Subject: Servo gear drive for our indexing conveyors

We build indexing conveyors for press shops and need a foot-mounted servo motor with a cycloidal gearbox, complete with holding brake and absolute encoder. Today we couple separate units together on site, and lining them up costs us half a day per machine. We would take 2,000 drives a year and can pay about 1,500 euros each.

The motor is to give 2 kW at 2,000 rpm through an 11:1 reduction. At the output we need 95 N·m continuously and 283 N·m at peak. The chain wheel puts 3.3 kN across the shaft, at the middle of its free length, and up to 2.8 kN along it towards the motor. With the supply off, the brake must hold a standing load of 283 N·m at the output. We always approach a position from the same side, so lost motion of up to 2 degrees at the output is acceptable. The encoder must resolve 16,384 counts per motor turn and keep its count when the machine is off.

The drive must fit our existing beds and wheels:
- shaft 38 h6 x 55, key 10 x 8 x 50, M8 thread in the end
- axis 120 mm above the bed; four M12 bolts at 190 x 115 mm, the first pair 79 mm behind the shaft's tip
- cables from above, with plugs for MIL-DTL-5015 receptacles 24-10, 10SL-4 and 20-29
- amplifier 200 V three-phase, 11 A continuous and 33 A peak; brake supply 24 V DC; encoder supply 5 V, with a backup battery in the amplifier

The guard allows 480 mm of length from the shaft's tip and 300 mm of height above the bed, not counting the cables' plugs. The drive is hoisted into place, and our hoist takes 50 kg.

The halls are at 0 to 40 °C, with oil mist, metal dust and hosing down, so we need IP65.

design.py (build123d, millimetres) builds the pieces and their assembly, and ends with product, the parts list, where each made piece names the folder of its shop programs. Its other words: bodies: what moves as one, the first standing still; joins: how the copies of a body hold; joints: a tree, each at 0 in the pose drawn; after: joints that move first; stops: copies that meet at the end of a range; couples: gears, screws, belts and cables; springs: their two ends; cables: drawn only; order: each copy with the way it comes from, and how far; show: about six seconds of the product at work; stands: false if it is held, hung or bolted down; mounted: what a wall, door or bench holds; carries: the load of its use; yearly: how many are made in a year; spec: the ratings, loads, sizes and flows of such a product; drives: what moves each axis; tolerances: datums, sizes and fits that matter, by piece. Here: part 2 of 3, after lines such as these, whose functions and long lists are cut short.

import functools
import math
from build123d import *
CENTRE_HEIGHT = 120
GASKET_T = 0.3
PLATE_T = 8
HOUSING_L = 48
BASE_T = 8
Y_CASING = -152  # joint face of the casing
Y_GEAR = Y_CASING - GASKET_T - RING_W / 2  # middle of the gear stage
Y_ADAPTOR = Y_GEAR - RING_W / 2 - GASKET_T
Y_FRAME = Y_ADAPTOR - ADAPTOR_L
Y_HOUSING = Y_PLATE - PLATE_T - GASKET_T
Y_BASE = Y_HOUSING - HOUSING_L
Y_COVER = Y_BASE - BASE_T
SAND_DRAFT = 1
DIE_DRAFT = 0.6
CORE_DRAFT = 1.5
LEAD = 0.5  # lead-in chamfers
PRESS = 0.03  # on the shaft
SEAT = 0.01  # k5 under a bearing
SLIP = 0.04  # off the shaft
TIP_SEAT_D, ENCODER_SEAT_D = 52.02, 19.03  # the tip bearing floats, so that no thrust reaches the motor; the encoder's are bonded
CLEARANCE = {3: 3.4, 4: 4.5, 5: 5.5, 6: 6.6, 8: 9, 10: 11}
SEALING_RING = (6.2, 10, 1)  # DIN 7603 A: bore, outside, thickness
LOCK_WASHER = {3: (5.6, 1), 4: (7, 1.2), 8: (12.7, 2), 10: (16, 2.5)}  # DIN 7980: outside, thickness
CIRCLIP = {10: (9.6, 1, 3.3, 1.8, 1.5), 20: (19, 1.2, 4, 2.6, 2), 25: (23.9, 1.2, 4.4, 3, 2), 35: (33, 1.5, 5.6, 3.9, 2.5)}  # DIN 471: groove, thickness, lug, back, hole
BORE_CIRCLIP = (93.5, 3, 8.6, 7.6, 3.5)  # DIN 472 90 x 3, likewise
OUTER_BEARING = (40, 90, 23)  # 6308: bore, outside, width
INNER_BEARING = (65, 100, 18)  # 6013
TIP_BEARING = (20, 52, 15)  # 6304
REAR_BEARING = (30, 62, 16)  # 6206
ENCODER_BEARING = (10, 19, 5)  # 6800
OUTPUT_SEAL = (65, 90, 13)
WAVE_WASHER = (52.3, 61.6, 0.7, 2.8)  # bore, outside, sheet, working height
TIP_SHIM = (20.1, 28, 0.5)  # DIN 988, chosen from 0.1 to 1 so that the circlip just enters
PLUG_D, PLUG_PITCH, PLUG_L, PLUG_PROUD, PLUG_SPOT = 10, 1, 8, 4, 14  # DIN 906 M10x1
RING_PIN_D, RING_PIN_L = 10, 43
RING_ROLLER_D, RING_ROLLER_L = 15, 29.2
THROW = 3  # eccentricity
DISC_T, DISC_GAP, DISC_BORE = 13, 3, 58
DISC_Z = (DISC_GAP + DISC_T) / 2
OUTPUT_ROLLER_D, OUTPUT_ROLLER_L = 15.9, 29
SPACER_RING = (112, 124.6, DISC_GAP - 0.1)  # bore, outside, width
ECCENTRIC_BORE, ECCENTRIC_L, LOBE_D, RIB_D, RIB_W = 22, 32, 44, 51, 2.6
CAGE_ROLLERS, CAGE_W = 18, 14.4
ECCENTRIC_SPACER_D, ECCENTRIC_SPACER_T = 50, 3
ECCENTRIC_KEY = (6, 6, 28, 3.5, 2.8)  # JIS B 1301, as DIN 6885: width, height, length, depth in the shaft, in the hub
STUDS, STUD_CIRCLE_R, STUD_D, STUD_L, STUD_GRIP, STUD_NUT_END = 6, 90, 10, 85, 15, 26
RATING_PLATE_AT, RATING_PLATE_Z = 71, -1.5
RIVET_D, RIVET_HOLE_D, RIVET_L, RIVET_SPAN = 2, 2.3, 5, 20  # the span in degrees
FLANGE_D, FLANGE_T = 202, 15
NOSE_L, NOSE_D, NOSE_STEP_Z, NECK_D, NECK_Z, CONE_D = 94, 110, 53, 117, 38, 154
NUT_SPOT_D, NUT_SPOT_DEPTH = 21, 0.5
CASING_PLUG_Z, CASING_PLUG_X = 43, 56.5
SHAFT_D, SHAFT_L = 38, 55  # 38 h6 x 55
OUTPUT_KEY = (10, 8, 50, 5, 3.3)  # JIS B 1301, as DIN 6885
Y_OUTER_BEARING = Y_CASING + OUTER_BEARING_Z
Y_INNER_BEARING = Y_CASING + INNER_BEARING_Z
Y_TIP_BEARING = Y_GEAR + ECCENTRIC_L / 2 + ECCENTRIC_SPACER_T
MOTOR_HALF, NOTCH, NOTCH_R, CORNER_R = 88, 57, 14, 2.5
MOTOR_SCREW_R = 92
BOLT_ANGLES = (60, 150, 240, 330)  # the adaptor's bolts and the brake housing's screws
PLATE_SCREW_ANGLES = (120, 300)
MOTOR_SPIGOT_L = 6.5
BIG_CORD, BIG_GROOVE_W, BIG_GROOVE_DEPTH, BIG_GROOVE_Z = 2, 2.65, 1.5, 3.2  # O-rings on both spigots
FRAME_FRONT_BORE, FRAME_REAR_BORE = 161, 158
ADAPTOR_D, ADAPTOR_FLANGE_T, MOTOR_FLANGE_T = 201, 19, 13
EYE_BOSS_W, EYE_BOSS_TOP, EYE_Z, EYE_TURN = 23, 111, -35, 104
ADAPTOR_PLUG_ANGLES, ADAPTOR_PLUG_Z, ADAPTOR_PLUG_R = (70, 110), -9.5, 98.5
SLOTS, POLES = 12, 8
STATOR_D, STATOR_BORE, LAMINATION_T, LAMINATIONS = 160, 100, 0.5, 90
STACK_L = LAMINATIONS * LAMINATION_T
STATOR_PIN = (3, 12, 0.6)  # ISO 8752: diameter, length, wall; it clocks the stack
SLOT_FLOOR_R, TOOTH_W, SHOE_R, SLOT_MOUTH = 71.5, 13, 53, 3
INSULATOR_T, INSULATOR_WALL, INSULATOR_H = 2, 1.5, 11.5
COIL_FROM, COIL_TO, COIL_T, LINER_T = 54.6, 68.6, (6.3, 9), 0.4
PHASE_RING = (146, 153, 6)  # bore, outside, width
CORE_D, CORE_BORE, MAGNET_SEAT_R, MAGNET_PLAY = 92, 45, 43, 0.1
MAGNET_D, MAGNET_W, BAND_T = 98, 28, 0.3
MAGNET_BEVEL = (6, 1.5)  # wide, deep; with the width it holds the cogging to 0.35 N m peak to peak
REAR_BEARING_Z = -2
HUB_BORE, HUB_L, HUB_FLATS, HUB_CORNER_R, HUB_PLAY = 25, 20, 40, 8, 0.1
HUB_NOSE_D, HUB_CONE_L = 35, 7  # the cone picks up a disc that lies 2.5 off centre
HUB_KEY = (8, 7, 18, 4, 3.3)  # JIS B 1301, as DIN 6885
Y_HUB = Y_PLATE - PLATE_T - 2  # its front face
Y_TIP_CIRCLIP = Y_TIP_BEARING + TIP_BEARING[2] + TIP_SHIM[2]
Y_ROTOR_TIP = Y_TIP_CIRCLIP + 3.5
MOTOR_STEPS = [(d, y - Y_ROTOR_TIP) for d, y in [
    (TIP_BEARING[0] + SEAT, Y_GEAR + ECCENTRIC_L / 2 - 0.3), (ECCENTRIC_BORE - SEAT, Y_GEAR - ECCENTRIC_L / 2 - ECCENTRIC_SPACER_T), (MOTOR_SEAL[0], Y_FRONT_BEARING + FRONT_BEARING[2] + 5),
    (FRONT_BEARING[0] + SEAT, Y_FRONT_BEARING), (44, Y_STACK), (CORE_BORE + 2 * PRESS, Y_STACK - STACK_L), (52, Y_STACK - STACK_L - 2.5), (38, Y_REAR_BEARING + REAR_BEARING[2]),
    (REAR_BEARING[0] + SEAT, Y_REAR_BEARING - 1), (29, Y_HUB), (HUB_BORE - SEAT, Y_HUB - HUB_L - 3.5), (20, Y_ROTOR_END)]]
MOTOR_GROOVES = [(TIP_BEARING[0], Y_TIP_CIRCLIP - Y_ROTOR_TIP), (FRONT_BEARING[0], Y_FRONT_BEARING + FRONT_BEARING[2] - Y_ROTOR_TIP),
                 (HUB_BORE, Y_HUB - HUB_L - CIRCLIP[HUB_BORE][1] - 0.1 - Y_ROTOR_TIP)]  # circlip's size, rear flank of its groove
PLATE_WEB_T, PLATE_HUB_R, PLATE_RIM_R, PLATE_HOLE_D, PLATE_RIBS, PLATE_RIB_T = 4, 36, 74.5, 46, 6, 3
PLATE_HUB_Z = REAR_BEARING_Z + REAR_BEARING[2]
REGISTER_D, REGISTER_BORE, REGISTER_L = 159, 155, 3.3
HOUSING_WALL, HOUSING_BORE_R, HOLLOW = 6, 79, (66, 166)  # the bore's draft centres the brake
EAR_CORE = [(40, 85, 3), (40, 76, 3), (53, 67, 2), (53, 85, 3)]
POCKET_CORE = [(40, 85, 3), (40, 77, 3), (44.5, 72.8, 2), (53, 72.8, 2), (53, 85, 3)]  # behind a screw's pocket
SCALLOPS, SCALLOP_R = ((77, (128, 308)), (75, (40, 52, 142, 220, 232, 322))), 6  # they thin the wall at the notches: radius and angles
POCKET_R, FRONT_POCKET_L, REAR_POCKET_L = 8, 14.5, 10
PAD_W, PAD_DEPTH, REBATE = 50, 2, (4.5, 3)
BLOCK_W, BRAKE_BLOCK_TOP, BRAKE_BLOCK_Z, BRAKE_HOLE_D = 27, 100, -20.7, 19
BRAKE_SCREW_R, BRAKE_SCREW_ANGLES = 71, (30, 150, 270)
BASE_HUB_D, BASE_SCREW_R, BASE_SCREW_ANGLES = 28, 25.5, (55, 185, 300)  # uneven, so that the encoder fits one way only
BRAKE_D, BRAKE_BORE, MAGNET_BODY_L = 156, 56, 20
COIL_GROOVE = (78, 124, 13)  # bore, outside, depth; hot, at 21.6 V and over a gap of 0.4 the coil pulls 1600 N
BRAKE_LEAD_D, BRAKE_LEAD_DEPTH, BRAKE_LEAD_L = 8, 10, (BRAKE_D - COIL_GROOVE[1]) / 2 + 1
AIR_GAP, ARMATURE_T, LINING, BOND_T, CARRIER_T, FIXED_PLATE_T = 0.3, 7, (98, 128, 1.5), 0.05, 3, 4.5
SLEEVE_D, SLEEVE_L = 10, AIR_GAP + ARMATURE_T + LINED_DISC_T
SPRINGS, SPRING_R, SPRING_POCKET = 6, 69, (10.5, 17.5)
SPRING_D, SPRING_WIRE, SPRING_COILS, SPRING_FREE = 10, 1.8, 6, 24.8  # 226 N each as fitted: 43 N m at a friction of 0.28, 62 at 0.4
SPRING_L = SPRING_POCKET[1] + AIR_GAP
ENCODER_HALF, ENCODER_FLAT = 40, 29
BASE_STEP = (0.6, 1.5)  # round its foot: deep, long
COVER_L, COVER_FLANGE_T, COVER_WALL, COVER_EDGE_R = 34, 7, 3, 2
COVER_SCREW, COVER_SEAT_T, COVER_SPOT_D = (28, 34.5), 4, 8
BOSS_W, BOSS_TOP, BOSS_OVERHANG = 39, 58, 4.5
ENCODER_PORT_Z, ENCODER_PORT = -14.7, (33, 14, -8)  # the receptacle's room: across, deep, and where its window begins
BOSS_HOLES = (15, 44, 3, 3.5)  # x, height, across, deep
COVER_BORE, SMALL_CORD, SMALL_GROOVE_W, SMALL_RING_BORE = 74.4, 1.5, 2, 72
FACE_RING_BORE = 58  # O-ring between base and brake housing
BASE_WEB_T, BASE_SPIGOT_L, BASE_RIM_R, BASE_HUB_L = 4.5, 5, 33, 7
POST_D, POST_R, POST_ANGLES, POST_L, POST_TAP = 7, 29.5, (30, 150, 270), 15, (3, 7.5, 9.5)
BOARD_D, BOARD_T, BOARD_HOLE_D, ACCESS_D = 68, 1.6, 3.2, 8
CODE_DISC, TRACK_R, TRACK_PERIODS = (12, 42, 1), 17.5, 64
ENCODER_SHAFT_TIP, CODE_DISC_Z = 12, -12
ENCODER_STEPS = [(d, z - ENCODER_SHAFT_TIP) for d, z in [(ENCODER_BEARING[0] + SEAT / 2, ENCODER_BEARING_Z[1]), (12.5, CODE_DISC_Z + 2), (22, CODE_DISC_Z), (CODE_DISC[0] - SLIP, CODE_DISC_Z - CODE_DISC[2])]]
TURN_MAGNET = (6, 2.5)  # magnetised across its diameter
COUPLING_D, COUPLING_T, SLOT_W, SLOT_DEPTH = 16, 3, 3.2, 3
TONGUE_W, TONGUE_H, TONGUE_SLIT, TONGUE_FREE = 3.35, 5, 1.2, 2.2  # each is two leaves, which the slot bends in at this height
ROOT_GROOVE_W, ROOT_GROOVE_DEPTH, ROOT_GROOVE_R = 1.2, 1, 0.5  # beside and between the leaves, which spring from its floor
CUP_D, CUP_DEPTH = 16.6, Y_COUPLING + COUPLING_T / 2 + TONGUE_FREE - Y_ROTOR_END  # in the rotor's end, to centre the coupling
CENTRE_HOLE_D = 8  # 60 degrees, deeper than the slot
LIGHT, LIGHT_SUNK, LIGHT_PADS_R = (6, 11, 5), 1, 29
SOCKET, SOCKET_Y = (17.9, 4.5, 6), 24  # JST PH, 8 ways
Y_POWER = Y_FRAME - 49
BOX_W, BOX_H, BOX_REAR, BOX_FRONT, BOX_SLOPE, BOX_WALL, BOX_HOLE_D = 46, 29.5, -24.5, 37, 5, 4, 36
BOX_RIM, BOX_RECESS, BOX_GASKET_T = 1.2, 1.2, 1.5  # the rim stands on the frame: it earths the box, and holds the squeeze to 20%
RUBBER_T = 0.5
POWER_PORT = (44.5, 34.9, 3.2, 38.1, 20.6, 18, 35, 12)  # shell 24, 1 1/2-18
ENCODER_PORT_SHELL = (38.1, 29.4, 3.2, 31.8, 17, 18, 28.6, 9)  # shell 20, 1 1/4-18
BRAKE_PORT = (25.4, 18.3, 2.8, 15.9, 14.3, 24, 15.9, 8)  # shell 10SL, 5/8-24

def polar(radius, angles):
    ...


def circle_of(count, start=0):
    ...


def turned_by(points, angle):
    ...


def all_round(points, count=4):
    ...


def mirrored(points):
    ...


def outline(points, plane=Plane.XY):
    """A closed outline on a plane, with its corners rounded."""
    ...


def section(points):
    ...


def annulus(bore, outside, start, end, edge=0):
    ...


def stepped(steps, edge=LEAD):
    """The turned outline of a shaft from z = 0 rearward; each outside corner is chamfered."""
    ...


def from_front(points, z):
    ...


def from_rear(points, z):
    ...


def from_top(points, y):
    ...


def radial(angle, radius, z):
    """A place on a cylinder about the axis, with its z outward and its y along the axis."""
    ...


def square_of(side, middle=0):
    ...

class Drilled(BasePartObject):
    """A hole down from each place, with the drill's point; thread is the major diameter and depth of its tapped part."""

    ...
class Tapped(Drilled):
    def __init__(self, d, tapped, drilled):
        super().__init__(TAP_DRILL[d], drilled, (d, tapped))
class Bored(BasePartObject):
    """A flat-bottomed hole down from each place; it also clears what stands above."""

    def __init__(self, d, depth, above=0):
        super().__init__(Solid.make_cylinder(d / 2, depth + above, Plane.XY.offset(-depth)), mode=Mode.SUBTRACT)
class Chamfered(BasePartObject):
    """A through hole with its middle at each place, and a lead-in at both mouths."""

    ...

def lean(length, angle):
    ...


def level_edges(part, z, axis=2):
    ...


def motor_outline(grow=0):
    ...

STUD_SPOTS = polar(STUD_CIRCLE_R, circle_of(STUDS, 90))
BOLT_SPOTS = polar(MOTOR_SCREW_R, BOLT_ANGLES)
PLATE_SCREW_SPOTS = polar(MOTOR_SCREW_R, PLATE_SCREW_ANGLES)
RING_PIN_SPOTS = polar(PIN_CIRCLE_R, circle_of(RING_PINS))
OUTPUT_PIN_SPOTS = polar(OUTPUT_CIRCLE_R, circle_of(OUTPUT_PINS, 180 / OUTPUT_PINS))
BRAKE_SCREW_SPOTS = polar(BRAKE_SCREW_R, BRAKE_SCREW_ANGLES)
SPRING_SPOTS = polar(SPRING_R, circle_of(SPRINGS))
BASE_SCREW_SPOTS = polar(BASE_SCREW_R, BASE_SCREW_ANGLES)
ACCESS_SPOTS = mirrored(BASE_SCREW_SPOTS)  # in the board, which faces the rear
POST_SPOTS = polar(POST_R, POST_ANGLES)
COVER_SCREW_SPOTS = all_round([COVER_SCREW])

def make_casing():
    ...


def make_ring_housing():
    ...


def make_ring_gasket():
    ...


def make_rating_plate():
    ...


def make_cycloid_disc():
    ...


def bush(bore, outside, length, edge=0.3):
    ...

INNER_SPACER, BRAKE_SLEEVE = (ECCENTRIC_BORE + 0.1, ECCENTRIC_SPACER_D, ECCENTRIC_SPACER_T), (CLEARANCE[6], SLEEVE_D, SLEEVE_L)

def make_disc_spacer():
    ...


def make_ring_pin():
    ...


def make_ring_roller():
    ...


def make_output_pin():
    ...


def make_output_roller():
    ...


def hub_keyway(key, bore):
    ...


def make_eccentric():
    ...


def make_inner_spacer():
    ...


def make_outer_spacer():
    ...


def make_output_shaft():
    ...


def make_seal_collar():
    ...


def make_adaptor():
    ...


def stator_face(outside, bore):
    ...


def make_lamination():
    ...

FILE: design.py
def make_insulator():
    with BuildPart() as insulator:  # it keeps the coils off the stack's ends, and off the rotor and the frame
        extrude(stator_face(PHASE_RING[1], STATOR_BORE + 1), amount=INSULATOR_T)
        with BuildSketch(Plane.XY.offset(INSULATOR_T)):
            with PolarLocations(SHOE_R - 1.1, SLOTS):
                Rectangle(INSULATOR_WALL, TOOTH_W + 2)
            with PolarLocations(COIL_TO + 1.6, SLOTS):
                Rectangle(INSULATOR_WALL, TOOTH_W - 1)
        extrude(amount=INSULATOR_H - INSULATOR_T, taper=1)
    return insulator.part


def make_winding():
    wide, long = TOOTH_W + 2 * LINER_T, STACK_L + 2 * INSULATOR_T
    with BuildPart(mode=Mode.PRIVATE) as coil:
        for radius, t in zip((COIL_FROM, COIL_TO), COIL_T):
            with BuildSketch(Plane.YZ.offset(radius)):
                RectangleRounded(wide + 2 * t, long + 2 * t, t)
        loft(ruled=True)
        with Locations((COIL_TO, 0, 0)):
            Box(COIL_TO, wide, long, mode=Mode.SUBTRACT)
        with Locations(Location((COIL_TO - 1, TOOTH_W / 2 + 2, -long / 2 - 4.5), (0, 90, 0))):
            Cylinder(1, PHASE_RING[0] / 2 - COIL_TO + 2, align=(Align.CENTER, Align.CENTER, Align.MIN))  # its tail
    with BuildPart() as winding:
        revolve(annulus(PHASE_RING[0], PHASE_RING[1], -long / 2 - 1.5 - PHASE_RING[2], -long / 2 - 1.5, 1), Axis.Z)  # the laced bundle that joins the coils in star
        with PolarLocations(0, SLOTS):
            add(coil.part)
    return winding.part


MOTOR_KEYWAYS = [(ECCENTRIC_KEY, ECCENTRIC_BORE, Y_GEAR - Y_ROTOR_TIP), (HUB_KEY, HUB_BORE, Y_HUB - HUB_L / 2 - Y_ROTOR_TIP)]  # key, shaft, middle


def make_motor_shaft():
    end = MOTOR_STEPS[-1][1]
    with BuildPart() as shaft:
        revolve(section([(0, 0), *stepped(MOTOR_STEPS), (0, end)]), Axis.Z)
        for size, z in MOTOR_GROOVES:
            revolve(annulus(CIRCLIP[size][0], size + 1, z, z + CIRCLIP[size][1] + 0.1), Axis.Z, mode=Mode.SUBTRACT)
        for (width, _, length, depth, _), d, z in MOTOR_KEYWAYS:
            with BuildSketch(Plane.XZ.offset(depth - d / 2)):
                with Locations((0, z)):
                    SlotOverall(length, width, rotation=90)
            extrude(amount=-depth - 1, mode=Mode.SUBTRACT)
        floor = end + CUP_DEPTH
        revolve(section([(0, end), (CUP_D / 2 + LEAD, end), (CUP_D / 2, end + LEAD), (CUP_D / 2, floor), (CENTRE_HOLE_D / 2, floor), (0, floor + lean(CENTRE_HOLE_D / 2, 60))]), Axis.Z, mode=Mode.SUBTRACT)
        with Locations((0, 0, end)):
            Box(MOTOR_STEPS[-1][0] + 2, SLOT_W, 2 * (CUP_DEPTH + SLOT_DEPTH), mode=Mode.SUBTRACT)  # drives the encoder's coupling
    return shaft.part


def make_rotor_core():
    with BuildPart() as core:  # the rotor is balanced to G2.5 by drilling the core's faces, which isn't drawn
        revolve(annulus(CORE_BORE, CORE_D, 0, STACK_L, LEAD), Axis.Z)
        with PolarLocations(MAGNET_SEAT_R, POLES):  # a seat for each magnet, between ribs
            Box(CORE_D / 2 - MAGNET_SEAT_R + 1, MAGNET_W + MAGNET_PLAY, STACK_L, align=(Align.MIN, Align.CENTER, Align.MIN), mode=Mode.SUBTRACT)
    return core.part


# ================================================================ rear plate and brake
PLATE_SEAT = [(REAR_BEARING[1] / 2 + SEAT + LEAD, PLATE_HUB_Z), (REAR_BEARING[1] / 2 + SEAT, PLATE_HUB_Z - LEAD), (REAR_BEARING[1] / 2 + SEAT, REAR_BEARING_Z - WAVE_WASHER[3]),
              (PLATE_HOLE_D / 2, REAR_BEARING_Z - WAVE_WASHER[3]), (PLATE_HOLE_D / 2, -PLATE_T)]


def plate_hollow():
    """The hollow between hub and rim, with its ribs."""
    floor = PLATE_WEB_T - PLATE_T
    with BuildPart() as hollow:
        revolve(section([(PLATE_HUB_R - 0.6, PLATE_HUB_Z + 1), (PLATE_HUB_R, floor, 1.5), (PLATE_RIM_R, floor, 1.5), (PLATE_RIM_R + 0.9, PLATE_HUB_Z + 1)]), Axis.Z)
        for angle in circle_of(PLATE_RIBS):
            rib = turned_by([(PLATE_HUB_R - 2, -PLATE_RIB_T / 2), (PLATE_RIM_R + 2, -PLATE_RIB_T / 2), (PLATE_RIM_R + 2, PLATE_RIB_T / 2), (PLATE_HUB_R - 2, PLATE_RIB_T / 2)], angle)
            extrude(outline(rib, Plane.XY.offset(floor - 0.5)), amount=6, taper=3, mode=Mode.SUBTRACT)
    return hollow.part


def make_rear_plate():
    front, rear, end = (FRAME_REAR_BORE - SLIP) / 2, (REGISTER_D - SLIP) / 2, -PLATE_T - REGISTER_L
    with BuildPart() as plate:
        extrude(outline(motor_outline()), amount=-PLATE_T, taper=SAND_DRAFT)
        revolve(section([(0, 0), (front, 0), (front, MOTOR_SPIGOT_L - LEAD), (front - LEAD, MOTOR_SPIGOT_L), (PLATE_HUB_R + 1, MOTOR_SPIGOT_L), (PLATE_HUB_R + 1, PLATE_HUB_Z), (0, PLATE_HUB_Z)]), Axis.Z)
        revolve(section([(REGISTER_BORE / 2, -PLATE_T), (rear, -PLATE_T), (rear, end + LEAD), (rear - LEAD, end), (REGISTER_BORE / 2, end)]), Axis.Z)
        add(plate_hollow(), mode=Mode.SUBTRACT)
        revolve(section([(0, PLATE_HUB_Z), *PLATE_SEAT, (0, -PLATE_T)]), Axis.Z, mode=Mode.SUBTRACT)
        revolve(annulus(FRAME_REAR_BORE - 2 * BIG_GROOVE_DEPTH, FRAME_REAR_BORE, BIG_GROOVE_Z - BIG_GROOVE_W / 2, BIG_GROOVE_Z + BIG_GROOVE_W / 2), Axis.Z, mode=Mode.SUBTRACT)
        with from_front(BOLT_SPOTS + PLATE_SCREW_SPOTS, 0):
            Bored(CLEARANCE[8], PLATE_T)
    return plate.part


def screw_pocket(angle):
    """The open corner round a screw's head."""
    x, y = polar(MOTOR_SCREW_R, (60,))[0]
    pocket = [(x - POCKET_R, y - POCKET_R, POCKET_R), (NOTCH + 6, y - POCKET_R), (NOTCH + 6, MOTOR_HALF + 4), (x - POCKET_R, MOTOR_HALF + 4)]
    return turned_by(pocket, angle - 60) if angle in BOLT_ANGLES else turned_by(mirrored(pocket), angle - 120)


def housing_mouth():
    with BuildSketch() as mouth:  # round, and hollowed behind each flat to keep the wall even
        Circle(HOUSING_BORE_R)
        RectangleRounded(*HOLLOW, 4)
        RectangleRounded(*HOLLOW[::-1], 4)
        with Locations(*[p for row in SCALLOPS for p in polar(*row)]):
            Circle(SCALLOP_R)
        fillet(mouth.vertices().filter_by(lambda v: abs(math.hypot(v.X, v.Y) - HOUSING_BORE_R) < 1e-3), 3)
    return mouth.sketch


def top_pad():
    """The sunk pad that the slide leaves on top, and the rebate at its rear."""
    top = MOTOR_HALF + 2
    side = [(MOTOR_HALF - PAD_DEPTH, 2), (MOTOR_HALF - 0.8, REBATE[0] - HOUSING_L), (MOTOR_HALF - REBATE[1], REBATE[0] - HOUSING_L - 0.5), (MOTOR_HALF - REBATE[1], -HOUSING_L - 2), (top, -HOUSING_L - 2), (top, 2)]
    with BuildPart() as pad:
        extrude(outline(side, Plane.YZ), amount=PAD_W / 2, both=True)
    return pad.part


def ear_cores():
    """They keep the wall even in the eight ears."""
    with BuildPart() as cores:
        for angle in BOLT_ANGLES:
            extrude(outline(turned_by(EAR_CORE, angle - 60)), amount=HOUSING_WALL + REAR_POCKET_L - HOUSING_L, taper=1)
            extrude(outline(turned_by(mirrored(POCKET_CORE if angle + 60 in PLATE_SCREW_ANGLES else EAR_CORE), angle - 60)), amount=HOUSING_WALL - HOUSING_L, taper=1)
    return cores.part


@functools.cache
def housing_casting():
    """The brake housing as it leaves the die, without machining stock."""
    with BuildPart() as casting:
        extrude(outline(motor_outline()), amount=-HOUSING_L, taper=DIE_DRAFT)
        fillet(level_edges(casting, -HOUSING_L), 1)
        add(top_pad(), mode=Mode.SUBTRACT)
        with BuildSketch(Plane.XZ.offset(PAD_DEPTH - MOTOR_HALF)):
            with Locations((0, BRAKE_BLOCK_Z)):
                RectangleRounded(BLOCK_W + 0.8, BLOCK_W + 0.8, 3)
        extrude(amount=MOTOR_HALF - PAD_DEPTH - BRAKE_BLOCK_TOP, taper=CORE_DRAFT)
        fillet(casting.edges(Select.NEW), 1.5)
        extrude(housing_mouth(), amount=HOUSING_WALL - HOUSING_L, taper=1, mode=Mode.SUBTRACT)
        add(ear_cores(), mode=Mode.SUBTRACT)
        with from_top([(0, BRAKE_BLOCK_Z)], BRAKE_BLOCK_TOP):
            Cone(BRAKE_HOLE_D / 2 - 0.6, BRAKE_HOLE_D / 2, BRAKE_BLOCK_TOP - HOUSING_BORE_R, align=(Align.CENTER, Align.CENTER, Align.MAX), mode=Mode.SUBTRACT)
        for angle in PLATE_SCREW_ANGLES:
            extrude(outline(screw_pocket(angle)), amount=-FRONT_POCKET_L, taper=CORE_DRAFT, mode=Mode.SUBTRACT)
        for angle in BOLT_ANGLES:
            extrude(outline(screw_pocket(angle), Plane.XY.offset(-HOUSING_L)), amount=REAR_POCKET_L, taper=CORE_DRAFT, mode=Mode.SUBTRACT)
    return casting.part


BRAKE_PORT_SPOTS = square_of(BRAKE_PORT[1], BRAKE_BLOCK_Z)
PORT_TAP = (3, 7, 9)
HOUSING_REGISTER = [(REGISTER_D / 2 + LEAD, 0), (REGISTER_D / 2, -LEAD), (REGISTER_D / 2, -REGISTER_L - 0.5)]


def make_brake_housing():
    with BuildPart() as housing:
        add(housing_casting())
        revolve(section([(0, 0), *HOUSING_REGISTER, (0, HOUSING_REGISTER[-1][1])]), Axis.Z, mode=Mode.SUBTRACT)
        with from_rear([(0, 0)], -HOUSING_L):
            Bored(BASE_HUB_D, HOUSING_WALL)
        with from_front(BOLT_SPOTS, 0):
            Bored(CLEARANCE[8], HOUSING_L - REAR_POCKET_L)
        with from_rear(BRAKE_SCREW_SPOTS, -HOUSING_L):
            Bored(CLEARANCE[6], HOUSING_WALL)
        with from_rear(BASE_SCREW_SPOTS, -HOUSING_L):
            Bored(4, HOUSING_WALL)
        with from_top(BRAKE_PORT_SPOTS, BRAKE_BLOCK_TOP):
            Tapped(*PORT_TAP)
    return housing.part


def make_housing_gasket():
    with BuildPart() as gasket:
        with BuildSketch():
            add(outline(motor_outline()))
            add(housing_mouth(), mode=Mode.SUBTRACT)
            Circle(REGISTER_D / 2 + 0.1, mode=Mode.SUBTRACT)
            for angle in PLATE_SCREW_ANGLES:
                add(outline(screw_pocket(angle)), mode=Mode.SUBTRACT)
            with Locations(*BOLT_SPOTS):
                Circle(CLEARANCE[8] / 2, mode=Mode.SUBTRACT)
            with Locations((0, MOTOR_HALF)):
                Rectangle(PAD_W, 2 * PAD_DEPTH - 0.2, mode=Mode.SUBTRACT)
        extrude(amount=GASKET_T)
    return gasket.part


def make_magnet_body():
    with BuildPart() as body:
        revolve(annulus(BRAKE_BORE, BRAKE_D, -MAGNET_BODY_L, 0, LEAD), Axis.Z)
        revolve(annulus(COIL_GROOVE[0], COIL_GROOVE[1], -COIL_GROOVE[2], 0), Axis.Z, mode=Mode.SUBTRACT)
        with from_front(SPRING_SPOTS, 0):
            Bored(*SPRING_POCKET)
        with from_front(BRAKE_SCREW_SPOTS, 0):
            Bored(6, MAGNET_BODY_L)
        with Locations(radial(90, BRAKE_D / 2, -BRAKE_LEAD_DEPTH)):
            Drilled(BRAKE_LEAD_D, BRAKE_LEAD_L)
    return body.part


def brake_plate(hole):
    with BuildSketch() as sketch:
        Circle(BRAKE_D / 2)
        Circle(BRAKE_BORE / 2, mode=Mode.SUBTRACT)
        with Locations(*BRAKE_SCREW_SPOTS):
            Circle(hole / 2, mode=Mode.SUBTRACT)
        if hole > SLEEVE_D:  # open notches, which slide on the sleeves
            with Locations(*[Location(p, a) for p, a in zip(BRAKE_SCREW_SPOTS, BRAKE_SCREW_ANGLES)]):
                Rectangle(hole, hole, align=(Align.MIN, Align.CENTER), mode=Mode.SUBTRACT)
    return sketch.sketch


def make_armature():
    with BuildPart() as armature:
        extrude(brake_plate(SLEEVE_D + 0.3), amount=ARMATURE_T)
    return armature.part


def make_fixed_plate():
    with BuildPart() as plate:
        extrude(brake_plate(CLEARANCE[6]), amount=FIXED_PLATE_T)
    return plate.part


def make_brake_sleeve():
    return bush(*BRAKE_SLEEVE)


def make_brake_spring():
    return bush(SPRING_D - 2 * SPRING_WIRE, SPRING_D, SPRING_L, 0)  # the room that the coil takes as fitted


def hub_square(play=0):
    return turned_by([(*p, HUB_CORNER_R + play / 2) for p in square_of(HUB_FLATS + play)], 45)


def make_brake_disc():
    with BuildPart() as disc:
        with BuildSketch():
            Circle(LINING[1] / 2)
            add(outline(hub_square(HUB_PLAY)), mode=Mode.SUBTRACT)
        extrude(amount=CARRIER_T)
    return disc.part


HUB_CORNER = (HUB_FLATS / 2 - HUB_CORNER_R) * math.sqrt(2) + HUB_CORNER_R
HUB_CONE = [(HUB_NOSE_D / 2, 0), (HUB_CORNER + 0.1, -HUB_CONE_L)]


def make_brake_hub():
    with BuildPart() as hub:  # alike at both ends
        extrude(outline(hub_square()), amount=-HUB_L)
        revolve(section([(0, 0), *HUB_CONE, *[(r, -HUB_L - z) for r, z in HUB_CONE[::-1]], (0, -HUB_L)]), Axis.Z, mode=Mode.INTERSECT)
        with Locations((0, 0, -HUB_L / 2)):
            Chamfered(HUB_BORE, HUB_L)
        extrude(hub_keyway(HUB_KEY, HUB_BORE), amount=-HUB_L, mode=Mode.SUBTRACT)
    return hub.part


# ================================================================ encoder and power box
def octagon(grow=0):
    return all_round([(ENCODER_HALF + grow, ENCODER_FLAT + grow / 2, 3), (ENCODER_FLAT + grow / 2, ENCODER_HALF + grow, 3)])


BASE_SEAT = [(ENCODER_BEARING[1] / 2 + LEAD, -BASE_HUB_L), (ENCODER_SEAT_D / 2, LEAD - BASE_HUB_L), (ENCODER_SEAT_D / 2, ENCODER_BEARING[2]), (8.5, ENCODER_BEARING[2]), (8.5, HOUSING_WALL)]
BASE_GROOVE_Z = -BASE_T - BASE_SPIGOT_L / 2


def base_hollow():
    """The room for the code disc, between hub and rim, and the light's pocket."""
    with BuildPart() as hollow:
        revolve(section([(0, -POST_L - 1), (BASE_RIM_R + 0.6, -POST_L - 1), (BASE_RIM_R, -BASE_WEB_T, 1), (BASE_HUB_D / 2, -BASE_WEB_T), (BASE_HUB_D / 2 - 0.5, -BASE_HUB_L), (0, -BASE_HUB_L)]), Axis.Z)
        with BuildSketch(Plane.XY.offset(-BASE_WEB_T)):
            with Locations((TRACK_R, 0)):
                RectangleRounded(LIGHT[0] + 0.3, LIGHT[1] + 0.3, 1)
        extrude(amount=LIGHT_SUNK, taper=3)
    return hollow.part


def base_body(stock=0):
    with BuildPart() as body:
        extrude(outline(octagon(), Plane.XY.offset(-BASE_T)), amount=BASE_T - BASE_STEP[1], taper=SAND_DRAFT)
        extrude(outline(octagon(-BASE_STEP[0]), Plane.XY.offset(-BASE_STEP[1])), amount=BASE_STEP[1] + stock, taper=SAND_DRAFT)
    return body.part


def base_posts():
    with BuildPart() as posts:
        with from_rear(POST_SPOTS, 1 - BASE_WEB_T):
            Cone(POST_D / 2 + 0.8, POST_D / 2, POST_L - BASE_WEB_T + 1, align=(Align.CENTER, Align.CENTER, Align.MIN))
        for angle in POST_ANGLES:  # a web ties each post to the rim
            web = turned_by([(POST_R, -POST_D / 2), (BASE_RIM_R + 2, -POST_D / 2), (BASE_RIM_R + 2, POST_D / 2), (POST_R, POST_D / 2)], angle)
            extrude(outline(web, Plane.XY.offset(1 - BASE_WEB_T)), amount=BASE_WEB_T - BASE_T - BASE_SPIGOT_L - 0.5, taper=CORE_DRAFT)
    return posts.part

def base_cores():
    """They take the bulk out under each post."""
    with BuildPart() as cores:
        with from_rear(polar(BASE_RIM_R + 2, POST_ANGLES), 1):
            Cone(2.7, 2.3, 6, align=(Align.CENTER, Align.CENTER, Align.MIN))
    return cores.part


def make_encoder_base():
    rim, hub, end = (COVER_BORE - SLIP) / 2, (BASE_HUB_D - SLIP) / 2, -BASE_T - BASE_SPIGOT_L
    with BuildPart() as base:
        add(base_body())
        revolve(section([(0, -BASE_T), (rim, -BASE_T), (rim, end + LEAD), (rim - LEAD, end), (0, end)]), Axis.Z)
        revolve(section([(0, 0), (hub, 0), (hub, HOUSING_WALL - LEAD), (hub - LEAD, HOUSING_WALL), (0, HOUSING_WALL)]), Axis.Z)
        add(base_hollow(), mode=Mode.SUBTRACT)
        add(base_posts())
        revolve(section([(0, -BASE_HUB_L), *BASE_SEAT, (0, HOUSING_WALL)]), Axis.Z, mode=Mode.SUBTRACT)
        add(base_cores(), mode=Mode.SUBTRACT)
        revolve(annulus(SMALL_RING_BORE, COVER_BORE, BASE_GROOVE_Z - SMALL_GROOVE_W / 2, BASE_GROOVE_Z + SMALL_GROOVE_W / 2), Axis.Z, mode=Mode.SUBTRACT)
        revolve(annulus(FACE_RING_BORE, FACE_RING_BORE + 2 * BIG_GROOVE_W, -BIG_GROOVE_DEPTH, 0), Axis.Z, mode=Mode.SUBTRACT)
        with from_front(BASE_SCREW_SPOTS, 0):
            Bored(CLEARANCE[4], BASE_WEB_T)
        with from_front(COVER_SCREW_SPOTS, 0):
            Bored(4, BASE_T)
        with from_rear(POST_SPOTS, -POST_L):
            Tapped(*POST_TAP)
    return base.part


def cover_hollow():
    r, floor = COVER_BORE / 2 - 0.5, COVER_WALL - COVER_L
    with BuildPart() as hollow:
        revolve(section([(0, 0), (r, 0), (r - lean(-floor, 1), floor, 1.5), (0, floor)]), Axis.Z)
    return hollow.part


def port_room():
    """The room for the receptacle's rear, and the window under it."""
    across, deep, window = ENCODER_PORT
    with BuildPart() as room:
        with Locations(Location((0, BOSS_TOP, ENCODER_PORT_Z), (90, 0, 0))):
            Cone(across / 2, across / 2 - lean(2 * deep, CORE_DRAFT), 2 * deep, align=(Align.CENTER, Align.CENTER, Align.MIN))
        shelf = [(BOSS_TOP - deep, BOSS_OVERHANG), (BOSS_TOP - deep, window, 1), (BOSS_TOP - 3 * deep, window - 1), (BOSS_TOP - 3 * deep, BOSS_OVERHANG)]
        extrude(outline(shelf, Plane.YZ), amount=across, both=True, mode=Mode.SUBTRACT)
    return room.part


def boss_cores():
    """They take the bulk out of the boss's front corners."""
    with BuildPart() as cores:
        with from_rear(BOSS_HOLE_SPOTS, BOSS_OVERHANG):
            Cone(2, 1.6, 9, align=(Align.CENTER, Align.CENTER, Align.MIN))
    return cores.part


@functools.cache
def cover_casting():
    """The encoder cover as it leaves the die, without machining stock."""
    boss = [(BOSS_W / 2 + 0.2, ENCODER_HALF - 15), (BOSS_W / 2 + 0.2, BOSS_TOP + 2)]
    with BuildPart() as casting:
        extrude(outline(octagon()), amount=-COVER_FLANGE_T, taper=SAND_DRAFT)
        revolve(section([(0, 0), (ENCODER_HALF - 0.05, 0), (ENCODER_HALF - 0.5, -COVER_L, COVER_EDGE_R), (0, -COVER_L)]), Axis.Z)
        extrude(outline(boss + mirrored(boss)), amount=-COVER_L, taper=DIE_DRAFT)
        overhang = [(boss[0][0], ENCODER_HALF + 0.5), boss[1]]
        extrude(outline(overhang + mirrored(overhang)), amount=BOSS_OVERHANG, taper=SAND_DRAFT)
        with Locations((0, BOSS_TOP, 0)):
            Box(2 * BOSS_W, 5, 3 * COVER_L, align=(Align.CENTER, Align.MIN, Align.CENTER), mode=Mode.SUBTRACT)
        add([cover_hollow(), port_room(), boss_cores()], mode=Mode.SUBTRACT)
    return casting.part


ENCODER_PORT_SPOTS = square_of(ENCODER_PORT_SHELL[1], ENCODER_PORT_Z)
COVER_REGISTER = [(COVER_BORE / 2 + LEAD, 0), (COVER_BORE / 2, -LEAD), (COVER_BORE / 2, -BASE_SPIGOT_L - 1)]
COVER_NOTCHES = [turned_by([(COVER_SCREW[0] + 2, COVER_SCREW[1] + 2), COVER_SCREW], a) for a in circle_of(4)]  # middle, inner end
BOSS_HOLE_SPOTS = [(side * BOSS_HOLES[0], BOSS_HOLES[1]) for side in (1, -1)]


def make_encoder_cover():
    with BuildPart() as cover:
        add(cover_casting())
        revolve(section([(0, 0), *COVER_REGISTER, (0, COVER_REGISTER[-1][1])]), Axis.Z, mode=Mode.SUBTRACT)
        with from_rear(COVER_SCREW_SPOTS, -COVER_SEAT_T):
            Bored(CLEARANCE[4], COVER_SEAT_T)
        with BuildSketch(Plane.XY.offset(-COVER_SEAT_T)):  # each head sits in a notch that opens to the corner
            for ends in COVER_NOTCHES:
                SlotCenterPoint(*ends, COVER_SPOT_D)
        extrude(amount=-COVER_FLANGE_T, mode=Mode.SUBTRACT)
        with from_top(ENCODER_PORT_SPOTS, BOSS_TOP):
            Tapped(*PORT_TAP)
        with from_rear(BOSS_HOLE_SPOTS, -COVER_L):
            Drilled(*BOSS_HOLES[2:])
    return cover.part


def make_encoder_shaft():
    end, groove = ENCODER_STEPS[-1][1], ENCODER_BEARING[2] - ENCODER_SHAFT_TIP
    with BuildPart() as shaft:
        revolve(section([(0, 0), *stepped(ENCODER_STEPS, 0.3), (0, end)]), Axis.Z)
        revolve(annulus(CIRCLIP[10][0], 11, groove, groove + CIRCLIP[10][1] + 0.1), Axis.Z, mode=Mode.SUBTRACT)
        Box(SLOT_W, 12, 2 * SLOT_DEPTH, mode=Mode.SUBTRACT)
        with from_rear([(0, 0)], end):
            Bored(TURN_MAGNET[0] + 0.1, TURN_MAGNET[1])
    return shaft.part


def make_coupling():
    root, tip, draft = COUPLING_T / 2, COUPLING_T / 2 + TONGUE_H, lean(TONGUE_H, DIE_DRAFT)
    leaf = [(TONGUE_SLIT / 2, root), (TONGUE_W / 2, root), (TONGUE_W / 2 - draft, tip - 2 * LEAD), (TONGUE_W / 2 - LEAD, tip), (TONGUE_SLIT / 2 + draft, tip)]
    with BuildPart() as coupling:  # the middle of an Oldham coupling; its sprung tongues slide in grease without play
        for side, plane in ((1, Plane.YZ), (-1, Plane.XZ)):
            for way in (1, -1):
                extrude(outline([(way * x, side * z) for x, z in leaf], plane), amount=COUPLING_D, both=True)
        revolve(section([(0, tip), (COUPLING_D / 2 - 1, tip), (COUPLING_D / 2 - LEAD, 0), (COUPLING_D / 2 - 1, -tip), (0, -tip)]), Axis.Z, mode=Mode.INTERSECT)
        Cylinder(COUPLING_D / 2, COUPLING_T)
        for side, plane in ((1, Plane.YZ), (-1, Plane.XZ)):
            face, floor = side * root, side * (root - ROOT_GROOVE_DEPTH)
            for a, b in ((-TONGUE_W / 2 - ROOT_GROOVE_W, -TONGUE_W / 2), (-TONGUE_SLIT / 2, TONGUE_SLIT / 2), (TONGUE_W / 2, TONGUE_W / 2 + ROOT_GROOVE_W)):
                extrude(outline([(a, face), (b, face), (b, floor, ROOT_GROOVE_R), (a, floor, ROOT_GROOVE_R)], plane), amount=COUPLING_D, both=True, mode=Mode.SUBTRACT)
    return coupling.part


def make_encoder_board():
    with BuildPart() as board:
        with BuildSketch():
            Circle(BOARD_D / 2)
            with Locations(*POST_SPOTS):
                Circle(BOARD_HOLE_D / 2, mode=Mode.SUBTRACT)
            with Locations(*ACCESS_SPOTS):  # the base's screws pass, so that the encoder comes off as a unit
                Circle(ACCESS_D / 2, mode=Mode.SUBTRACT)
        extrude(amount=BOARD_T)
    return board.part


def box_outline(inset, front=BOX_FRONT):
    half = BOX_W / 2 - inset
    return [(half, BOX_REAR + inset, 2), (half, front - inset, 2), (-half, front - inset, 2), (-half, BOX_REAR + inset, 2)]


def box_mouth(inset=0, front=BOX_FRONT):
    """The room inside the box, with a column round each screw."""
    wall, column, screw = BOX_W / 2 - BOX_WALL - inset, POWER_PORT[1] / 2 - 3.2 - inset, POWER_PORT[1] / 2
    side = [(column, BOX_REAR + BOX_WALL + inset, 1.2), (column, -column, 2.5), (wall, -column, 1.2), (wall, column, 1.2), (column, column, 2.5), (column, 2 * screw - column, 2.5),
            (wall, 2 * screw - column, 1.2), (wall, front - BOX_WALL - inset, 1.2)]
    return side + mirrored(side)


def box_hollow():
    ceiling = BOX_H - BOX_WALL
    with BuildPart() as hollow:
        loft([outline(box_mouth()), outline(box_mouth(lean(ceiling, CORE_DRAFT), BOX_FRONT - BOX_SLOPE + 1.5), Plane.XY.offset(ceiling))], ruled=True)
        with Locations((0, 0, ceiling)):
            Cone(BOX_HOLE_D / 2 + 0.15, BOX_HOLE_D / 2, BOX_WALL, align=(Align.CENTER, Align.CENTER, Align.MIN))
        extrude(outline(box_outline(BOX_RIM)), amount=BOX_RECESS)
    return hollow.part


def box_casting():
    with BuildPart() as box:
        loft([outline(box_outline(0)), outline(box_outline(lean(BOX_H, 1), BOX_FRONT - BOX_SLOPE + 0.5), Plane.XY.offset(BOX_H))], ruled=True)
        fillet(level_edges(box, BOX_H), 0.8)
        add(box_hollow(), mode=Mode.SUBTRACT)
    return box.part


def make_power_box():
    with BuildPart() as box:
        add(box_casting())
        with from_front(square_of(POWER_PORT[1]), BOX_H):
            Bored(CLEARANCE[3], BOX_H)
    return box.part


def make_box_gasket():
    with BuildPart() as gasket:
        with BuildSketch():
            add(outline(box_outline(BOX_RIM + 0.1)))
            add(outline(box_mouth()), mode=Mode.SUBTRACT)
            with Locations(*square_of(POWER_PORT[1])):
                Circle(1.6, mode=Mode.SUBTRACT)
        extrude(amount=BOX_GASKET_T)
    return gasket.part


# ================================================================ bought parts
def port_flange(port):
    with BuildSketch() as sketch:
        RectangleRounded(port[0], port[0], 4)
        with Locations(*square_of(port[1])):
            Circle(1.6, mode=Mode.SUBTRACT)
    return sketch.sketch


def make_port_gasket(port):
    with BuildPart() as gasket:
        extrude(port_flange(port), amount=RUBBER_T)
        Cylinder(port[6] / 2 + 0.1, 4, mode=Mode.SUBTRACT)
    return gasket.part


POWER_CIRCLE_R = 9.5
POWER_CONTACTS = (3.6, [(0, 0), *polar(POWER_CIRCLE_R, circle_of(6, 90))])  # insert 24-10: pin, places
BRAKE_CONTACTS = (1.6, polar(2.4, (0, 180)))  # insert 10SL-4
ENCODER_CONTACTS = (1.6, [*polar(9.5, circle_of(12, 15)), *polar(4.4, circle_of(5, 90))])  # insert 20-29


def insert_d(port):
    return port[3] - 6.5


def make_receptacle(port):
    _, _, flange, d, height, tpi, barrel, length = port
    pitch, top, r = 25.4 / tpi, flange + height, d / 2
    crests = [top - 2 - k * pitch for k in range(int((height - 5) / pitch))]
    thread = [p for z in crests[::-1] for p in ((r - 0.55 * pitch, z - pitch / 2), (r, z - 0.1), (r, z + 0.1))]
    with BuildPart() as shell:
        extrude(port_flange(port), amount=flange)
        revolve(section([(0, -length), (barrel / 2, -length), (barrel / 2, 0), (r - 0.55 * pitch, flange), *thread, (r - 0.55 * pitch, crests[0] + pitch / 2), (r - 0.55 * pitch, top),
                         (r - 2.2, top), (r - 2.2, flange + 2), (0, flange + 2)]), Axis.Z)
        with Locations((0, r - 2.2, flange + 2)):
            Box(1.5, 2, height - 3, align=(Align.CENTER, Align.CENTER, Align.MIN))  # the key
        with from_front([(0, 0)], flange + 2):
            Bored(insert_d(port), flange + 2 + length)
    return shell.part


def make_insert(port, contacts):
    top, length = port[2] + 2, port[7]
    with BuildPart() as insert:
        revolve(annulus(0, insert_d(port), -length, top), Axis.Z)
        with from_front(contacts[1], top):
            Bored(contacts[0] - PRESS, top + length)
    return insert.part


def make_contact(port, contacts):
    r, top = contacts[0] / 2, port[2] + port[4] - 5
    with BuildPart() as contact:
        revolve(section([(0, -port[7] - 3), (r, -port[7] - 3), (r, top, 0.9 * r), (0, top)]), Axis.Z)
    return contact.part


def make_bearing_ring(size, outer, sealed=False):
    """The outer ring with its raceway and seals, or the inner ring with balls and cage."""
    bore, outside, width = size
    depth, pitch_r = (outside - bore) / 2, (outside + bore) / 4
    ball, land = 0.6 * depth, 0.62 * depth
    with BuildPart() as ring:
        if outer:
            revolve(annulus(outside - land, outside, 0, width, LEAD), Axis.Z)
            for z in (0.6, width - 1.4)[:2 * sealed]:
                revolve(annulus(bore + land + 0.4, outside - land, z, z + 0.8), Axis.Z)
            with Locations((0, 0, width / 2)):
                Torus(pitch_r, ball / 2 + 0.1, mode=Mode.SUBTRACT)
        else:
            revolve(annulus(bore, bore + land, 0, width, LEAD), Axis.Z)
            revolve(annulus(2 * pitch_r - 0.4 * ball, 2 * pitch_r + 0.4 * ball, width / 2 - 1, width / 2 + 1), Axis.Z)
            with Locations((0, 0, width / 2)), PolarLocations(pitch_r, int(3.9 * pitch_r / ball), 10):
                Sphere(ball / 2)
    return ring.part


def make_encoder_bearing_ring(outer):
    bore, outside, width = ENCODER_BEARING
    split = bore + 0.32 * (outside - bore)
    return bush(split + 0.2, outside, width) if outer else bush(bore, split, width)


def make_roller_cage():
    d = (DISC_BORE - LOBE_D) / 2 - 0.02
    pitch_r = (DISC_BORE + LOBE_D) / 4
    with BuildPart() as cage:
        revolve(annulus(2 * pitch_r - 3, 2 * pitch_r + 3, -CAGE_W / 2, CAGE_W / 2), Axis.Z)
        with PolarLocations(pitch_r, CAGE_ROLLERS):
            Cylinder(d / 2, DISC_T - 1)
    return cage.part


def make_lip_seal(size):
    r, h, w = size[0] / 2, (size[1] - size[0]) / 2, size[2]
    case = [(0.93, 0), (1, 0.1), (1, 0.9), (0.93, 1), (0.76, 1), (0.72, 0.95), (0.72, 0.28)]
    lip = [(0.3, 0.28), (0.25, 0.42), (0.3, 0.56), (0.3, 0.76), (0.36, 0.8), (0.36, 0.88), (0.3, 0.95), (0.23, 0.95), (0, 0.72), (0.205, 0.28), (0.22, 0)]
    with BuildPart() as seal:  # the air side lies on z = 0
        revolve(section([(r + a * h, b * w) for a, b in case] + [(r + a * w, b * w) for a, b in lip]), Axis.Z)
        if size == OUTPUT_SEAL:
            revolve(annulus(size[0] + 0.5 * h, size[0] + 0.8 * h, 0, 0.8), Axis.Z, mode=Mode.SUBTRACT)  # the step down to the lip
            with PolarLocations(r + 0.65 * h, 12):
                Box(2, 2, 1.6, mode=Mode.SUBTRACT)  # marks of the mould's pins
    return seal.part


def make_o_ring(bore, cord):
    with BuildPart() as ring:
        Torus((bore + cord) / 2, cord / 2)
    return ring.part


def make_circlip(size):
    groove, t, lug, back, hole = CIRCLIP[size]
    inner, across = groove / 2, 1.8 * hole
    with BuildPart() as ring:
        with BuildSketch():
            with Locations((0, 0.2 * back)):
                Circle(inner + 0.8 * back)
            with Locations((0, -0.6 * inner)):
                Rectangle(2 * across + 2 * hole, inner + lug, align=(Align.CENTER, Align.MAX))
            Circle(inner + lug, mode=Mode.INTERSECT)
            Circle(inner, mode=Mode.SUBTRACT)
            Rectangle(2 * across - 2 * hole, inner + 2 * lug, align=(Align.CENTER, Align.MAX), mode=Mode.SUBTRACT)
            with Locations(*[(side * across, -math.sqrt((inner + lug / 2) ** 2 - across**2)) for side in (1, -1)]):
                Circle(hole / 2, mode=Mode.SUBTRACT)
        extrude(amount=t)
    return ring.part


def make_bore_circlip():
    groove, t, lug, back, hole = BORE_CIRCLIP
    with BuildPart() as ring:
        with BuildSketch():
            Circle(groove / 2)
            with Locations((0, -0.2 * back)):
                Circle(groove / 2 - 0.8 * back, mode=Mode.SUBTRACT)
            with Locations(*polar(groove / 2 - lug / 2 - 0.5, (258, 282))):
                Circle(lug / 2)
                Circle(hole / 2, mode=Mode.SUBTRACT)
            Rectangle(11, groove, align=(Align.CENTER, Align.MAX), mode=Mode.SUBTRACT)
        extrude(amount=t)
    return ring.part


def make_wave_washer(size):
    bore, outside, t, high = size
    wave = (high - t) / 2
    rims = [Edge.make_spline([(*p, wave + wave * math.cos(math.radians(3 * a))) for a in circle_of(36) for p in polar(d / 2, (a,))], periodic=True) for d in (bore, outside)]
    with BuildPart() as washer:
        extrude(Face.make_surface_from_curves(*rims), amount=t, dir=(0, 0, 1))
    return washer.part


def make_key(key, square_end=False):
    width, height, length = key[:3]
    with BuildPart() as part:
        with BuildSketch():
            SlotOverall(length, width, rotation=90)
            if square_end:
                Rectangle(width, length / 2, align=(Align.CENTER, Align.MIN))
        extrude(amount=height)
        chamfer(level_edges(part, 0) + level_edges(part, height), 0.3)
    return part.part


def make_screw(d, length, head):
    """head: socket, button, pan or hexagon; None for a stud."""
    tip = min(0.12 * d, 0.6)
    with BuildPart() as screw:
        revolve(section([(0, 0), (d / 2, 0), (d / 2, tip - length), (d / 2 - tip, -length), (0, -length)]), Axis.Z)
        if head == "hexagon":
            with BuildSketch():
                RegularPolygon(6.5, 6, major_radius=False)
            extrude(amount=5.3)
            revolve(section([(6.5, 5.3), (8, 5.3), (8, 4.3)]), Axis.Z, mode=Mode.SUBTRACT)
        elif head:
            across, high, key = {"socket": {4: (7, 4, 3), 5: (8.5, 5, 4), 6: (10, 6, 5), 8: (13, 8, 6)}, "button": {6: (10.5, 3.3, 4)}, "pan": {3: (5.6, 2.4, 0)}}[head][d]
            crown = [(across / 2, 0.9 * high), (across / 2 - 0.1 * high, high)] if head == "socket" else [(across / 2, high, 0.7 * high)]
            revolve(section([(0, 0), (across / 2, 0), *crown, (0, high)]), Axis.Z)
            with BuildSketch(Plane.XY.offset(high)):
                if key:
                    RegularPolygon(key / 2, 6, major_radius=False)
                else:
                    Rectangle(3, 0.7)
                    Rectangle(0.7, 3)
            extrude(amount=-0.55 * high, mode=Mode.SUBTRACT)
    return screw.part


def make_nut():
    with BuildPart() as nut:
        with BuildSketch():
            RegularPolygon(8, 6, major_radius=False)
        extrude(amount=8.4)
        revolve(section([(STUD_D / 2, 0), (8, 0), (9.3, 1), (9.3, 7.4), (8, 8.4), (STUD_D / 2, 8.4)]), Axis.Z, mode=Mode.INTERSECT)
    return nut.part


def make_lock_washer(d):
    outside, t = LOCK_WASHER[d]
    with BuildPart() as washer:
        revolve(annulus(d + 0.2, outside, 0, t), Axis.Z)
        with Locations(Location((outside / 2, 0, t / 2), (30, 0, 0))):
            Box(outside - d + 1, 0.3, 4 * t, mode=Mode.SUBTRACT)
    return washer.part


def make_grease_plug():
    with BuildPart() as plug:
        with Locations((0, 0, -PLUG_L / 2)):  # it seals in its thread, which tapers 1:16
            Cone(PLUG_D / 2 - PLUG_L / 64, PLUG_D / 2 + PLUG_L / 64, PLUG_L)
        chamfer(plug.edges().group_by(Axis.Z)[0] + plug.edges().group_by(Axis.Z)[-1], 0.6 * PLUG_PITCH)
        with BuildSketch():
            RegularPolygon(2.5, 6, major_radius=False)
        extrude(amount=-4, mode=Mode.SUBTRACT)
    return plug.part


def make_eyebolt():
    with BuildPart() as bolt:  # JIS B 1168 M8: eye 32.6 and 20, collar 16
        revolve(section([(0, -13), (3.3, -13), (4, -12.3), (4, 0), (8, 0), (8, 3, 1), (3, 6.5), (0, 6.5)]), Axis.Z)
        with Locations(Location((0, 0, 17), (90, 0, 0))):
            Torus(13.15, 3.15)
    return bolt.part


def make_stator_pin():
    d, length, wall = STATOR_PIN
    with BuildPart() as pin:
        with Locations((0, 0, -length / 2)):
            Cylinder(d / 2, length)
            chamfer(pin.edges().filter_by(GeomType.CIRCLE), wall, 0.5 * wall)
            Cylinder(d / 2 - wall, length, mode=Mode.SUBTRACT)
        with Locations((0, -d / 2, -length / 2)):
            Box(0.12 * d, d, length, mode=Mode.SUBTRACT)
    return pin.part


def make_drive_rivet():
    with BuildPart() as rivet:
        revolve(section([(0, -RIVET_L), (RIVET_D / 2 - 0.2, -RIVET_L), (RIVET_D / 2, 0.5 - RIVET_L), (RIVET_D / 2, 0), (2, 0), (2, 1.4, 1.2), (0, 1.4)]), Axis.Z)
    return rivet.part


def make_magnet():
    r, half, (wide, deep) = MAGNET_D / 2, MAGNET_W / 2, MAGNET_BEVEL
    side = [(math.sqrt(r**2 - (half - wide) ** 2), half - wide), (math.sqrt((r - deep) ** 2 - half**2), half), (MAGNET_SEAT_R, half)]
    with BuildPart() as magnet:
        with BuildSketch():
            with BuildLine():
                flanks = Polyline(*side, *[(x, -y) for x, y in side[::-1]])
                ThreePointArc(flanks @ 1, (r, 0), flanks @ 0)
            make_face()
        extrude(amount=STACK_L)
    return magnet.part


def make_slab(length, width, height, corner=1):
    with BuildPart() as slab:
        with BuildSketch():
            RectangleRounded(length, width, corner)
        extrude(amount=height)
    return slab.part


def make_board_socket():
    with BuildPart() as socket:
        Box(*SOCKET, align=(Align.CENTER, Align.CENTER, Align.MIN))
        with Locations((0, 0, 1.5)):
            Box(SOCKET[0] - 1, SOCKET[1] - 1, SOCKET[2], align=(Align.CENTER, Align.CENTER, Align.MIN), mode=Mode.SUBTRACT)
            Box(SOCKET[0] - 8, SOCKET[1], SOCKET[2], align=(Align.CENTER, Align.MIN, Align.MIN), mode=Mode.SUBTRACT)  # the key's slot
    return socket.part


def make_board_plug():
    with BuildPart() as plug:
        Box(SOCKET[0] - 1 + PRESS, SOCKET[1] - 1 + PRESS, 6.5, align=(Align.CENTER, Align.CENTER, Align.MIN))
        Box(SOCKET[0] - 8.2, SOCKET[1] / 2, 6.5, align=(Align.CENTER, Align.MIN, Align.MIN))
    return plug.part


def make_earth_terminal():
    with BuildPart() as terminal:
        with BuildSketch():
            Circle(4.25)
            Rectangle(7.6, 3.4, align=(Align.MIN, Align.CENTER))
            Circle(2.15, mode=Mode.SUBTRACT)
        extrude(amount=0.8)
        with BuildSketch(Plane.YZ.offset(7)):
            with Locations((0, 2.05)):
                Circle(2)
                Circle(1.2, mode=Mode.SUBTRACT)
        extrude(amount=4.8)
    return terminal.part


# ================================================================ assembly
def at(y, x=0, up=0, turn=0):
    """A place at station y, with z toward the output; x and up are the piece's own."""
    return Location(Plane((0, y, CENTRE_HEIGHT), x_dir=(-1, 0, 0), z_dir=(0, 1, 0))) * Location((x, up, 0), (0, 0, turn))


def facing_rear(y, x=0, up=0):
    return at(y, x, up) * Rot(0, 180, 0)


def on_top(y, height, x=0):
    return Pos(-x, y, CENTRE_HEIGHT + height)


def point(y, x=0, up=0):
    return [-x, y, CENTRE_HEIGHT + up]


POWER_SEAT = on_top(Y_POWER, MOTOR_HALF + BOX_H)
BRAKE_SEAT = on_top(Y_HOUSING + BRAKE_BLOCK_Z, BRAKE_BLOCK_TOP)
ENCODER_SEAT = on_top(Y_COVER + ENCODER_PORT_Z, BOSS_TOP)
ON_GASKET = Pos(0, 0, RUBBER_T)
Y_BOARD = Y_BASE - POST_L
Y_NUTS = Y_CASING + FLANGE_T - NUT_SPOT_DEPTH
Y_BOLTS = Y_FRAME + MOTOR_FLANGE_T
Y_LONG_SCREWS = Y_BASE + REAR_POCKET_L


def port_screws(seat, port, lift=0):
    return [seat * Pos(*p, RUBBER_T + port[2] + lift) for p in square_of(port[1])]


if __name__ == "__main__":
    ring_gasket, disc, cage, lamination, insulator = make_ring_gasket(), make_cycloid_disc(), make_roller_cage(), make_lamination(), make_insulator()
    ring_pin, ring_roller, output_pin, output_roller, magnet = make_ring_pin(), make_ring_roller(), make_output_pin(), make_output_roller(), make_magnet()
    sleeve, spring, lining, plug, rivet, nut = make_brake_sleeve(), make_brake_spring(), bush(*LINING, 0), make_grease_plug(), make_drive_rivet(), make_nut()
    washer, sealing_ring = {d: make_lock_washer(d) for d in LOCK_WASHER}, bush(*SEALING_RING, 0)
    screw = functools.cache(make_screw)
    power_pin, brake_pin, encoder_pin = make_contact(POWER_PORT, POWER_CONTACTS), make_contact(BRAKE_PORT, BRAKE_CONTACTS), make_contact(ENCODER_PORT_SHELL, ENCODER_CONTACTS)
    ports = ((POWER_SEAT, POWER_PORT), (BRAKE_SEAT, BRAKE_PORT), (ENCODER_SEAT, ENCODER_PORT_SHELL))
    assembly = Compound(children=[
        at(Y_CASING) * make_casing(),  # Casing-1
        at(0) * make_output_shaft(),  # Output shaft-1
        on_top(-OUTPUT_KEY[2] / 2, SHAFT_D / 2 - OUTPUT_KEY[3]) * make_key(OUTPUT_KEY, True),  # Output key-1
        at(Y_OUTER_BEARING + OUTER_BEARING[2]) * make_seal_collar(),  # Seal collar-1
        facing_rear(Y_CASING + NOSE_L - 0.5) * make_lip_seal(OUTPUT_SEAL),  # Output seal-1
        at(Y_OUTER_BEARING) * make_bearing_ring(OUTER_BEARING, True),  # Outer bearing outer ring-1
        at(Y_OUTER_BEARING) * make_bearing_ring(OUTER_BEARING, False),  # Outer bearing inner ring-1
        at(Y_OUTER_BEARING - BORE_CIRCLIP[1]) * make_bore_circlip(),  # Casing circlip-1
        at(Y_INNER_BEARING) * make_bearing_ring(INNER_BEARING, True),  # Inner bearing outer ring-1
        at(Y_INNER_BEARING) * make_bearing_ring(INNER_BEARING, False),  # Inner bearing inner ring-1
        *[at(Y_GEAR - OUTPUT_ROLLER_L / 2 - 0.2, *p) * output_pin for p in OUTPUT_PIN_SPOTS],  # Output pin
        *[at(Y_GEAR - OUTPUT_ROLLER_L / 2, *p) * output_roller for p in OUTPUT_PIN_SPOTS],  # Output roller
        at(Y_GEAR) * make_ring_housing(),  # Ring housing-1
        *[at(y) * ring_gasket for y in (Y_ADAPTOR, Y_CASING - GASKET_T)],  # Ring gasket
        *[at(Y_GEAR - RING_PIN_L / 2, *p) * ring_pin for p in RING_PIN_SPOTS],  # Ring pin
        *[at(Y_GEAR - RING_ROLLER_L / 2, *p) * ring_roller for p in RING_PIN_SPOTS],  # Ring roller
        at(Y_GEAR - DISC_Z, THROW) * disc,  # Cycloid disc-1
        at(Y_GEAR + DISC_Z, -THROW, turn=180) * disc,  # Cycloid disc-2
        at(Y_GEAR - SPACER_RING[2] / 2) * make_disc_spacer(),  # Disc spacer-1
        at(Y_GEAR) * make_eccentric(),  # Eccentric-1
        *[at(Y_GEAR - side * (RIB_W + ECCENTRIC_L) / 4, side * THROW) * cage for side in (1, -1)],  # Eccentric roller bearing
        on_top(Y_GEAR, ECCENTRIC_BORE / 2 - ECCENTRIC_KEY[3]) * make_key(ECCENTRIC_KEY),  # Eccentric key-1
        at(Y_GEAR - ECCENTRIC_L / 2 - ECCENTRIC_SPACER_T) * make_inner_spacer(),  # Inner spacer-1
        at(Y_GEAR + ECCENTRIC_L / 2) * make_outer_spacer(),  # Outer spacer-1
        at(Y_TIP_BEARING) * make_bearing_ring(TIP_BEARING, True),  # Tip bearing outer ring-1
        at(Y_TIP_BEARING) * make_bearing_ring(TIP_BEARING, False),  # Tip bearing inner ring-1
        at(Y_TIP_CIRCLIP - TIP_SHIM[2]) * bush(*TIP_SHIM, 0),  # Tip shim-1
        at(Y_TIP_CIRCLIP) * make_circlip(TIP_BEARING[0]),  # Tip circlip-1
        at(Y_ADAPTOR) * make_adaptor(),  # Adaptor-1
        *[facing_rear(Y_ADAPTOR - STUD_GRIP, *p) * screw(STUD_D, STUD_L, None) for p in STUD_SPOTS],  # Stud
        *[at(Y_NUTS, *p) * washer[STUD_D] for p in STUD_SPOTS],  # Stud washer
        *[at(Y_NUTS + LOCK_WASHER[STUD_D][1], *p) * nut for p in STUD_SPOTS],  # Stud nut
        at(Y_CASING) * radial(0, CASING_PLUG_X + PLUG_PROUD, CASING_PLUG_Z) * plug,  # Grease plug-1
        *[at(Y_ADAPTOR) * radial(a, ADAPTOR_PLUG_R + PLUG_PROUD, ADAPTOR_PLUG_Z) * plug for a in ADAPTOR_PLUG_ANGLES],  # Grease plug
        on_top(Y_ADAPTOR + EYE_Z, EYE_BOSS_TOP) * Rot(0, 0, EYE_TURN) * make_eyebolt(),  # Eyebolt-1
        at(Y_GEAR + RATING_PLATE_Z, turn=RATING_PLATE_AT) * make_rating_plate(),  # Rating plate-1
